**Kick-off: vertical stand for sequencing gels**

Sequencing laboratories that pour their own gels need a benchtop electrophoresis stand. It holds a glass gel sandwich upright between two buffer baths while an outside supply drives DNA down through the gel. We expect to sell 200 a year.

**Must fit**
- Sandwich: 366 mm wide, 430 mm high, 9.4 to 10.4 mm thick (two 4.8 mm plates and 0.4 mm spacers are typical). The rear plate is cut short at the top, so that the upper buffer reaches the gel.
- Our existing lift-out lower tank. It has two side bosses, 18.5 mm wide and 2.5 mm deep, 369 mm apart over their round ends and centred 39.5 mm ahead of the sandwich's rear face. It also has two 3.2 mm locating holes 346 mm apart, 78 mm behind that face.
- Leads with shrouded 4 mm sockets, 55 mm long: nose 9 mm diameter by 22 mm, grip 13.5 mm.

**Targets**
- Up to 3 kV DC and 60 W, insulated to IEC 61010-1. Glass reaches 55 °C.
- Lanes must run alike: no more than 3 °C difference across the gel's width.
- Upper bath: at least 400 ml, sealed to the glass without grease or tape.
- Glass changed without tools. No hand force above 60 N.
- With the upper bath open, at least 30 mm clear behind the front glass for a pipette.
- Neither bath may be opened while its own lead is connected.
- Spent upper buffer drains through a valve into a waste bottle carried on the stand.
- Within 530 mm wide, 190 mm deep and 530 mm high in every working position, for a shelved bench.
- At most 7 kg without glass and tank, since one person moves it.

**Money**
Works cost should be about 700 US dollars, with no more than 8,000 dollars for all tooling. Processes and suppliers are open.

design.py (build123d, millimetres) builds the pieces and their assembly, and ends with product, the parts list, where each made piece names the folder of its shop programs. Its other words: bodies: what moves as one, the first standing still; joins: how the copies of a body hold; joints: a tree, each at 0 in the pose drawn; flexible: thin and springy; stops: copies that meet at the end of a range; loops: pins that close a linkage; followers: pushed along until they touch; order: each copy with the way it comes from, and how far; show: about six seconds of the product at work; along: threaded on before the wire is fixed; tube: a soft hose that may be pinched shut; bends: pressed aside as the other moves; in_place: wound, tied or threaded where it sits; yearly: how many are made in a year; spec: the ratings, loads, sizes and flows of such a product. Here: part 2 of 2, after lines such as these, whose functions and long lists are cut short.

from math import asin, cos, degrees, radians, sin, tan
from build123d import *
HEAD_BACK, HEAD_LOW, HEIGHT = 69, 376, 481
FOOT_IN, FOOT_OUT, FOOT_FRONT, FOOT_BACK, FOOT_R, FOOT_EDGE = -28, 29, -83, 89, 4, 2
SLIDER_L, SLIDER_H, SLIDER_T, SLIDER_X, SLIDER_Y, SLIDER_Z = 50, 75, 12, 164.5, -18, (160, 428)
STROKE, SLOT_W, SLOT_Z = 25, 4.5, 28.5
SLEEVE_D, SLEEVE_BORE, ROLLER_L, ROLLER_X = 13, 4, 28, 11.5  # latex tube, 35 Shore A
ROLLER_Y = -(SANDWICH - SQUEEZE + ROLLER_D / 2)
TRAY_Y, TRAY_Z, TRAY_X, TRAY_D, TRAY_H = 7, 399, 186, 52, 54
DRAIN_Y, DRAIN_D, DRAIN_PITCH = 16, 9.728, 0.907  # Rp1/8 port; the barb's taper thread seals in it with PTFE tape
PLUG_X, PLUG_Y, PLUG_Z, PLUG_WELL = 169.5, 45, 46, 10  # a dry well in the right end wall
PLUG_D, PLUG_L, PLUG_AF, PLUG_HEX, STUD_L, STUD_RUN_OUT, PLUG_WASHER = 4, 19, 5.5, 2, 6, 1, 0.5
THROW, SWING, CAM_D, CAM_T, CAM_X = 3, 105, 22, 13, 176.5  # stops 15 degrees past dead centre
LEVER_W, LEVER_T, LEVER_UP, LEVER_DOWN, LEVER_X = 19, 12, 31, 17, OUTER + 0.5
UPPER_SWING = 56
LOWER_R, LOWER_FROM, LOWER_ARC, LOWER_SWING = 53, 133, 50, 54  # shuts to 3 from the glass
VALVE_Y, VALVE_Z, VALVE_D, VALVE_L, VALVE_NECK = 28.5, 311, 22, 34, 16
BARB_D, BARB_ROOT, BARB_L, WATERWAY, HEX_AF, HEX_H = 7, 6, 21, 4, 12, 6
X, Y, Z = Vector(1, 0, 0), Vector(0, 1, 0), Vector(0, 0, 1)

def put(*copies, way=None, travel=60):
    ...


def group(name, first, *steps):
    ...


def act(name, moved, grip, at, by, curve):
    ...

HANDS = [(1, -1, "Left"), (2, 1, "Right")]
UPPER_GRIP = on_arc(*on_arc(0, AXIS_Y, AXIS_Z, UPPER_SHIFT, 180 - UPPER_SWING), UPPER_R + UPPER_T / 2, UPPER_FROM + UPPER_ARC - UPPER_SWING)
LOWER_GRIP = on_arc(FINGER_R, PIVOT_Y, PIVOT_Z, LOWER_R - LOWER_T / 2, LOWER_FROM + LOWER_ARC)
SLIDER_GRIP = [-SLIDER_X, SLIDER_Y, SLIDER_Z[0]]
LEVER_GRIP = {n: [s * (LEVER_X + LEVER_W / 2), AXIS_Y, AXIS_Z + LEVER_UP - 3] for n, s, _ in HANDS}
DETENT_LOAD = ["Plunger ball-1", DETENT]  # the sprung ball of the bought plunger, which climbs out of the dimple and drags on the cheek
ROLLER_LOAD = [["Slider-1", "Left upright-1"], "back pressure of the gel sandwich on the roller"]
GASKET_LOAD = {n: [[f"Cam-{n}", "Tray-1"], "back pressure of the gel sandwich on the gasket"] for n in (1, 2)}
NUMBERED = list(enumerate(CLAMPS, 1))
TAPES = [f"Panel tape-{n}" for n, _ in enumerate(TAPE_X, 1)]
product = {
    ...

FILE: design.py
    "order": [
        group("tray", "Tray-1", {"put": ["Electrode-1"], "in_place": "threaded"}, put("Terminal washer-1", way=X), put("Terminal-1", way=X),
              put("Window-1", "Bumper-1", "Bumper-2", way=Y), put("Gasket-1", way=-Y), put("Drain barb-1", way=-Z)),
        group("plate", "Heat plate-1", put(*TAPES, way=Y), put("Back panel-1", way=Y)),
        put("@plate"), put("@tray", way=Z),
        *[step for n, s, _ in HANDS for step in (
            group(f"cam {n}", f"Shaft-{n}", put(f"Cam-{n}", way=-s * X), put(f"Cam pin-{n}", way=Z)), put(f"@cam {n}", way=s * X))],
        group("upper lid", "Upper lid-1", put("Upper cheek-1", "Upper cheek-2", way=-Y - Z)), put("@upper lid", way=Z.rotate(Axis.X, -UPPER_SWING)),
        *[step for n, s, hand in HANDS for step in (
            group(f"side {n}", f"{hand} upright-1", put(f"Bush-{n}", f"Stop pin-{n}", way=-s * X), put(f"{hand} foot-1", way=-Z),
                  put(f"Foot screw-{2 * n - 1}", f"Foot screw-{2 * n}", way=-Z), put(f"Tank dowel-{n}", way=Z)),
            put(f"@side {n}", way=s * X), put(f"Plate screw-{2 * n - 1}", f"Plate screw-{2 * n}", way=Y),
            put(f"Lever-{n}", way=s * X), put(f"Lever pin-{n}", way=-Z))],
        *[step for n, (s, _, _) in NUMBERED for step in (
            group(f"roller {n}", f"Roller core-{n}", put(f"Roller sleeve-{n}", way=Z), put(f"Roller axle-{n}", way=Z)),
            group(f"clamp {n}", f"Slider-{n}", put(f"@roller {n}", way=Y)),
            put(f"@clamp {n}", way=-s * X), put(f"Guide screw-{2 * n - 1}", f"Guide screw-{2 * n}", way=-Y))],
        group("lower lid", "Lower lid-1", put("Lower cheek-1", way=-X), put("Lower cheek-2", way=X)),
        put("@lower lid", way=-Y, travel=130),
        put("Pivot washer-1", "Pivot washer-2", way=-Y, travel=70), put("Pivot shim-1", way=X),
        put("Pivot screw-1", way=X), put("Pivot screw-2", way=-X), put("Plunger body-1", "Plunger ball-1", way=-X),
        group("drain", "Valve block-1", put("Valve body-1", "Valve handle-1", way=Y), put("Valve screw-1", "Valve screw-2", way=-Y),
              put("Block tape-1", way=-Y), put("Hose-1", way=Z)),
        put("@drain", way=-Z),  # the tape's liner is pulled once the hose is on
        put("Dish wedge-1", way=Y), put("Dish-1", way=Y),
    ],
    "show": [
        {"move": {"lever 1": -SWING, "lever 2": -SWING, **{f"clamp {n}": STROKE - out for n, (_, _, out) in NUMBERED}}, "seconds": 1.2},
        {"move": {f"clamp {n}": -out for n, (_, _, out) in NUMBERED}, "seconds": 1},
        {"move": {"lever 1": SWING, "lever 2": SWING}, "seconds": 1.5},
        {"move": {"upper lid": UPPER_SWING, "lower lid": LOWER_SWING}, "seconds": 1.3},
        {"move": {"valve": 90}, "seconds": 1},
    ],
    "spec": {
        "size": [2 * (LEVER_X + LEVER_W), FOOT_BACK - FOOT_FRONT, HEIGHT], "grams": 6000, "volts": 3000, "watts": 60,  # DC from an outside, floating supply; no mains or earth
        "mates": [["Terminal-1", "4 mm plug"]],
        "wetted": ["Tray-1", "Window-1", "Gasket-1", "Electrode-1", "Drain barb-1", "Hose-1", "Valve body-1", "Valve handle-1"],
        "meets": ["water"], "range_c": [4, 55],
        "work": [{"drive": "lever 1", "by": "hand", "out": "tray", "travel": 2 * THROW, "newtons": 140}],  # the force builds over the last 0.7 mm, on the glass
        "loads": [{"joint": "lever 1", "newton_metres": 1.5},
                  {"on": "Slider-2", "newtons": 140, "way": [0, -1, 0], "at": [-SLIDER_X - ROLLER_X, ROLLER_Y, SLIDER_Z[1]]}],
        "flows": [{"of": "water", "bar": 0.005, "in": [0, TRAY_Y + DRAIN_Y, TRAY_Z + 8], "out": [0, VALVE_Y, VALVE_Z - VALVE_L / 2 - BARB_L + 2],
                   "open": {"valve": 90}, "shut": {"valve": 0}, "bore": 3.5}],
        "acts": [
            act("open upper lid", "upper lid", "Upper lid-1", UPPER_GRIP, [["Upper cheek-1", "Bush-1"]], [[UPPER_SWING, 0.2], [45, 0], [20, -0.4], [0, -0.6]]),
            act("open lower lid", "lower lid", "Lower lid-1", LOWER_GRIP, DETENT_LOAD, [[LOWER_SWING, 8], [LOWER_SWING - 2, 2], [0, 1.3]]),
            act("slide clamp in", "clamp 1", "Slider-1", [-SLIDER_X - SLIDER_L, *SLIDER_GRIP[1:]], ROLLER_LOAD, [[STROKE, 0.3], [11, 0.3], [8, 24], [6, 21], [0, 28]]),
            *[act(f"turn lever {n} to seal", f"lever {n}", f"Lever-{n}", LEVER_GRIP[n], GASKET_LOAD[n],
                  [[-SWING, 0.5], [0, 1], [45, 2], [60, 7], [75, 13], [90, 12], [SWING, 8]]) for n in (1, 2)],
            act("shut upper lid", "upper lid", "Upper lid-1", UPPER_GRIP, [["Upper cheek-1", "Bush-1"]], [[0, 0.8], [30, 0.4], [UPPER_SWING, 0]]),
            act("shut lower lid", "lower lid", "Lower lid-1", LOWER_GRIP, DETENT_LOAD, [[0, 3.2], [LOWER_SWING - 2, 2.4], [LOWER_SWING, -5]]),
            {"act": "plug in lead", "mate": "4 mm socket", "at": [PLUG_X + PLUG_L, TRAY_Y + PLUG_Y, TRAY_Z + PLUG_Z], "hold": "Right upright-1",
             "by": ["contact spring of the lead"], "curve": [[0, 0], [3, 10], [15, 8]], "source": "worked"},
            act("open drain valve", "valve", "Valve handle-1", [-25, VALVE_Y + VALVE_NECK + 5, VALVE_Z], [["Valve handle-1", "Valve body-1"]], [[0, 6], [5, 4.8], [90, 4.8]]),
            act("turn levers to release", "lever 1", "Lever-1", LEVER_GRIP[1], GASKET_LOAD[1], [[SWING, 13], [90, 12], [65, 4], [45, 1], [-SWING, 0.5]]),
            act("slide clamp out", "clamp 1", "Slider-1", SLIDER_GRIP, ROLLER_LOAD, [[0, 30], [2, 26], [6, 21], [11, 0.3], [STROKE, 0.3]]),
        ],
    },
}
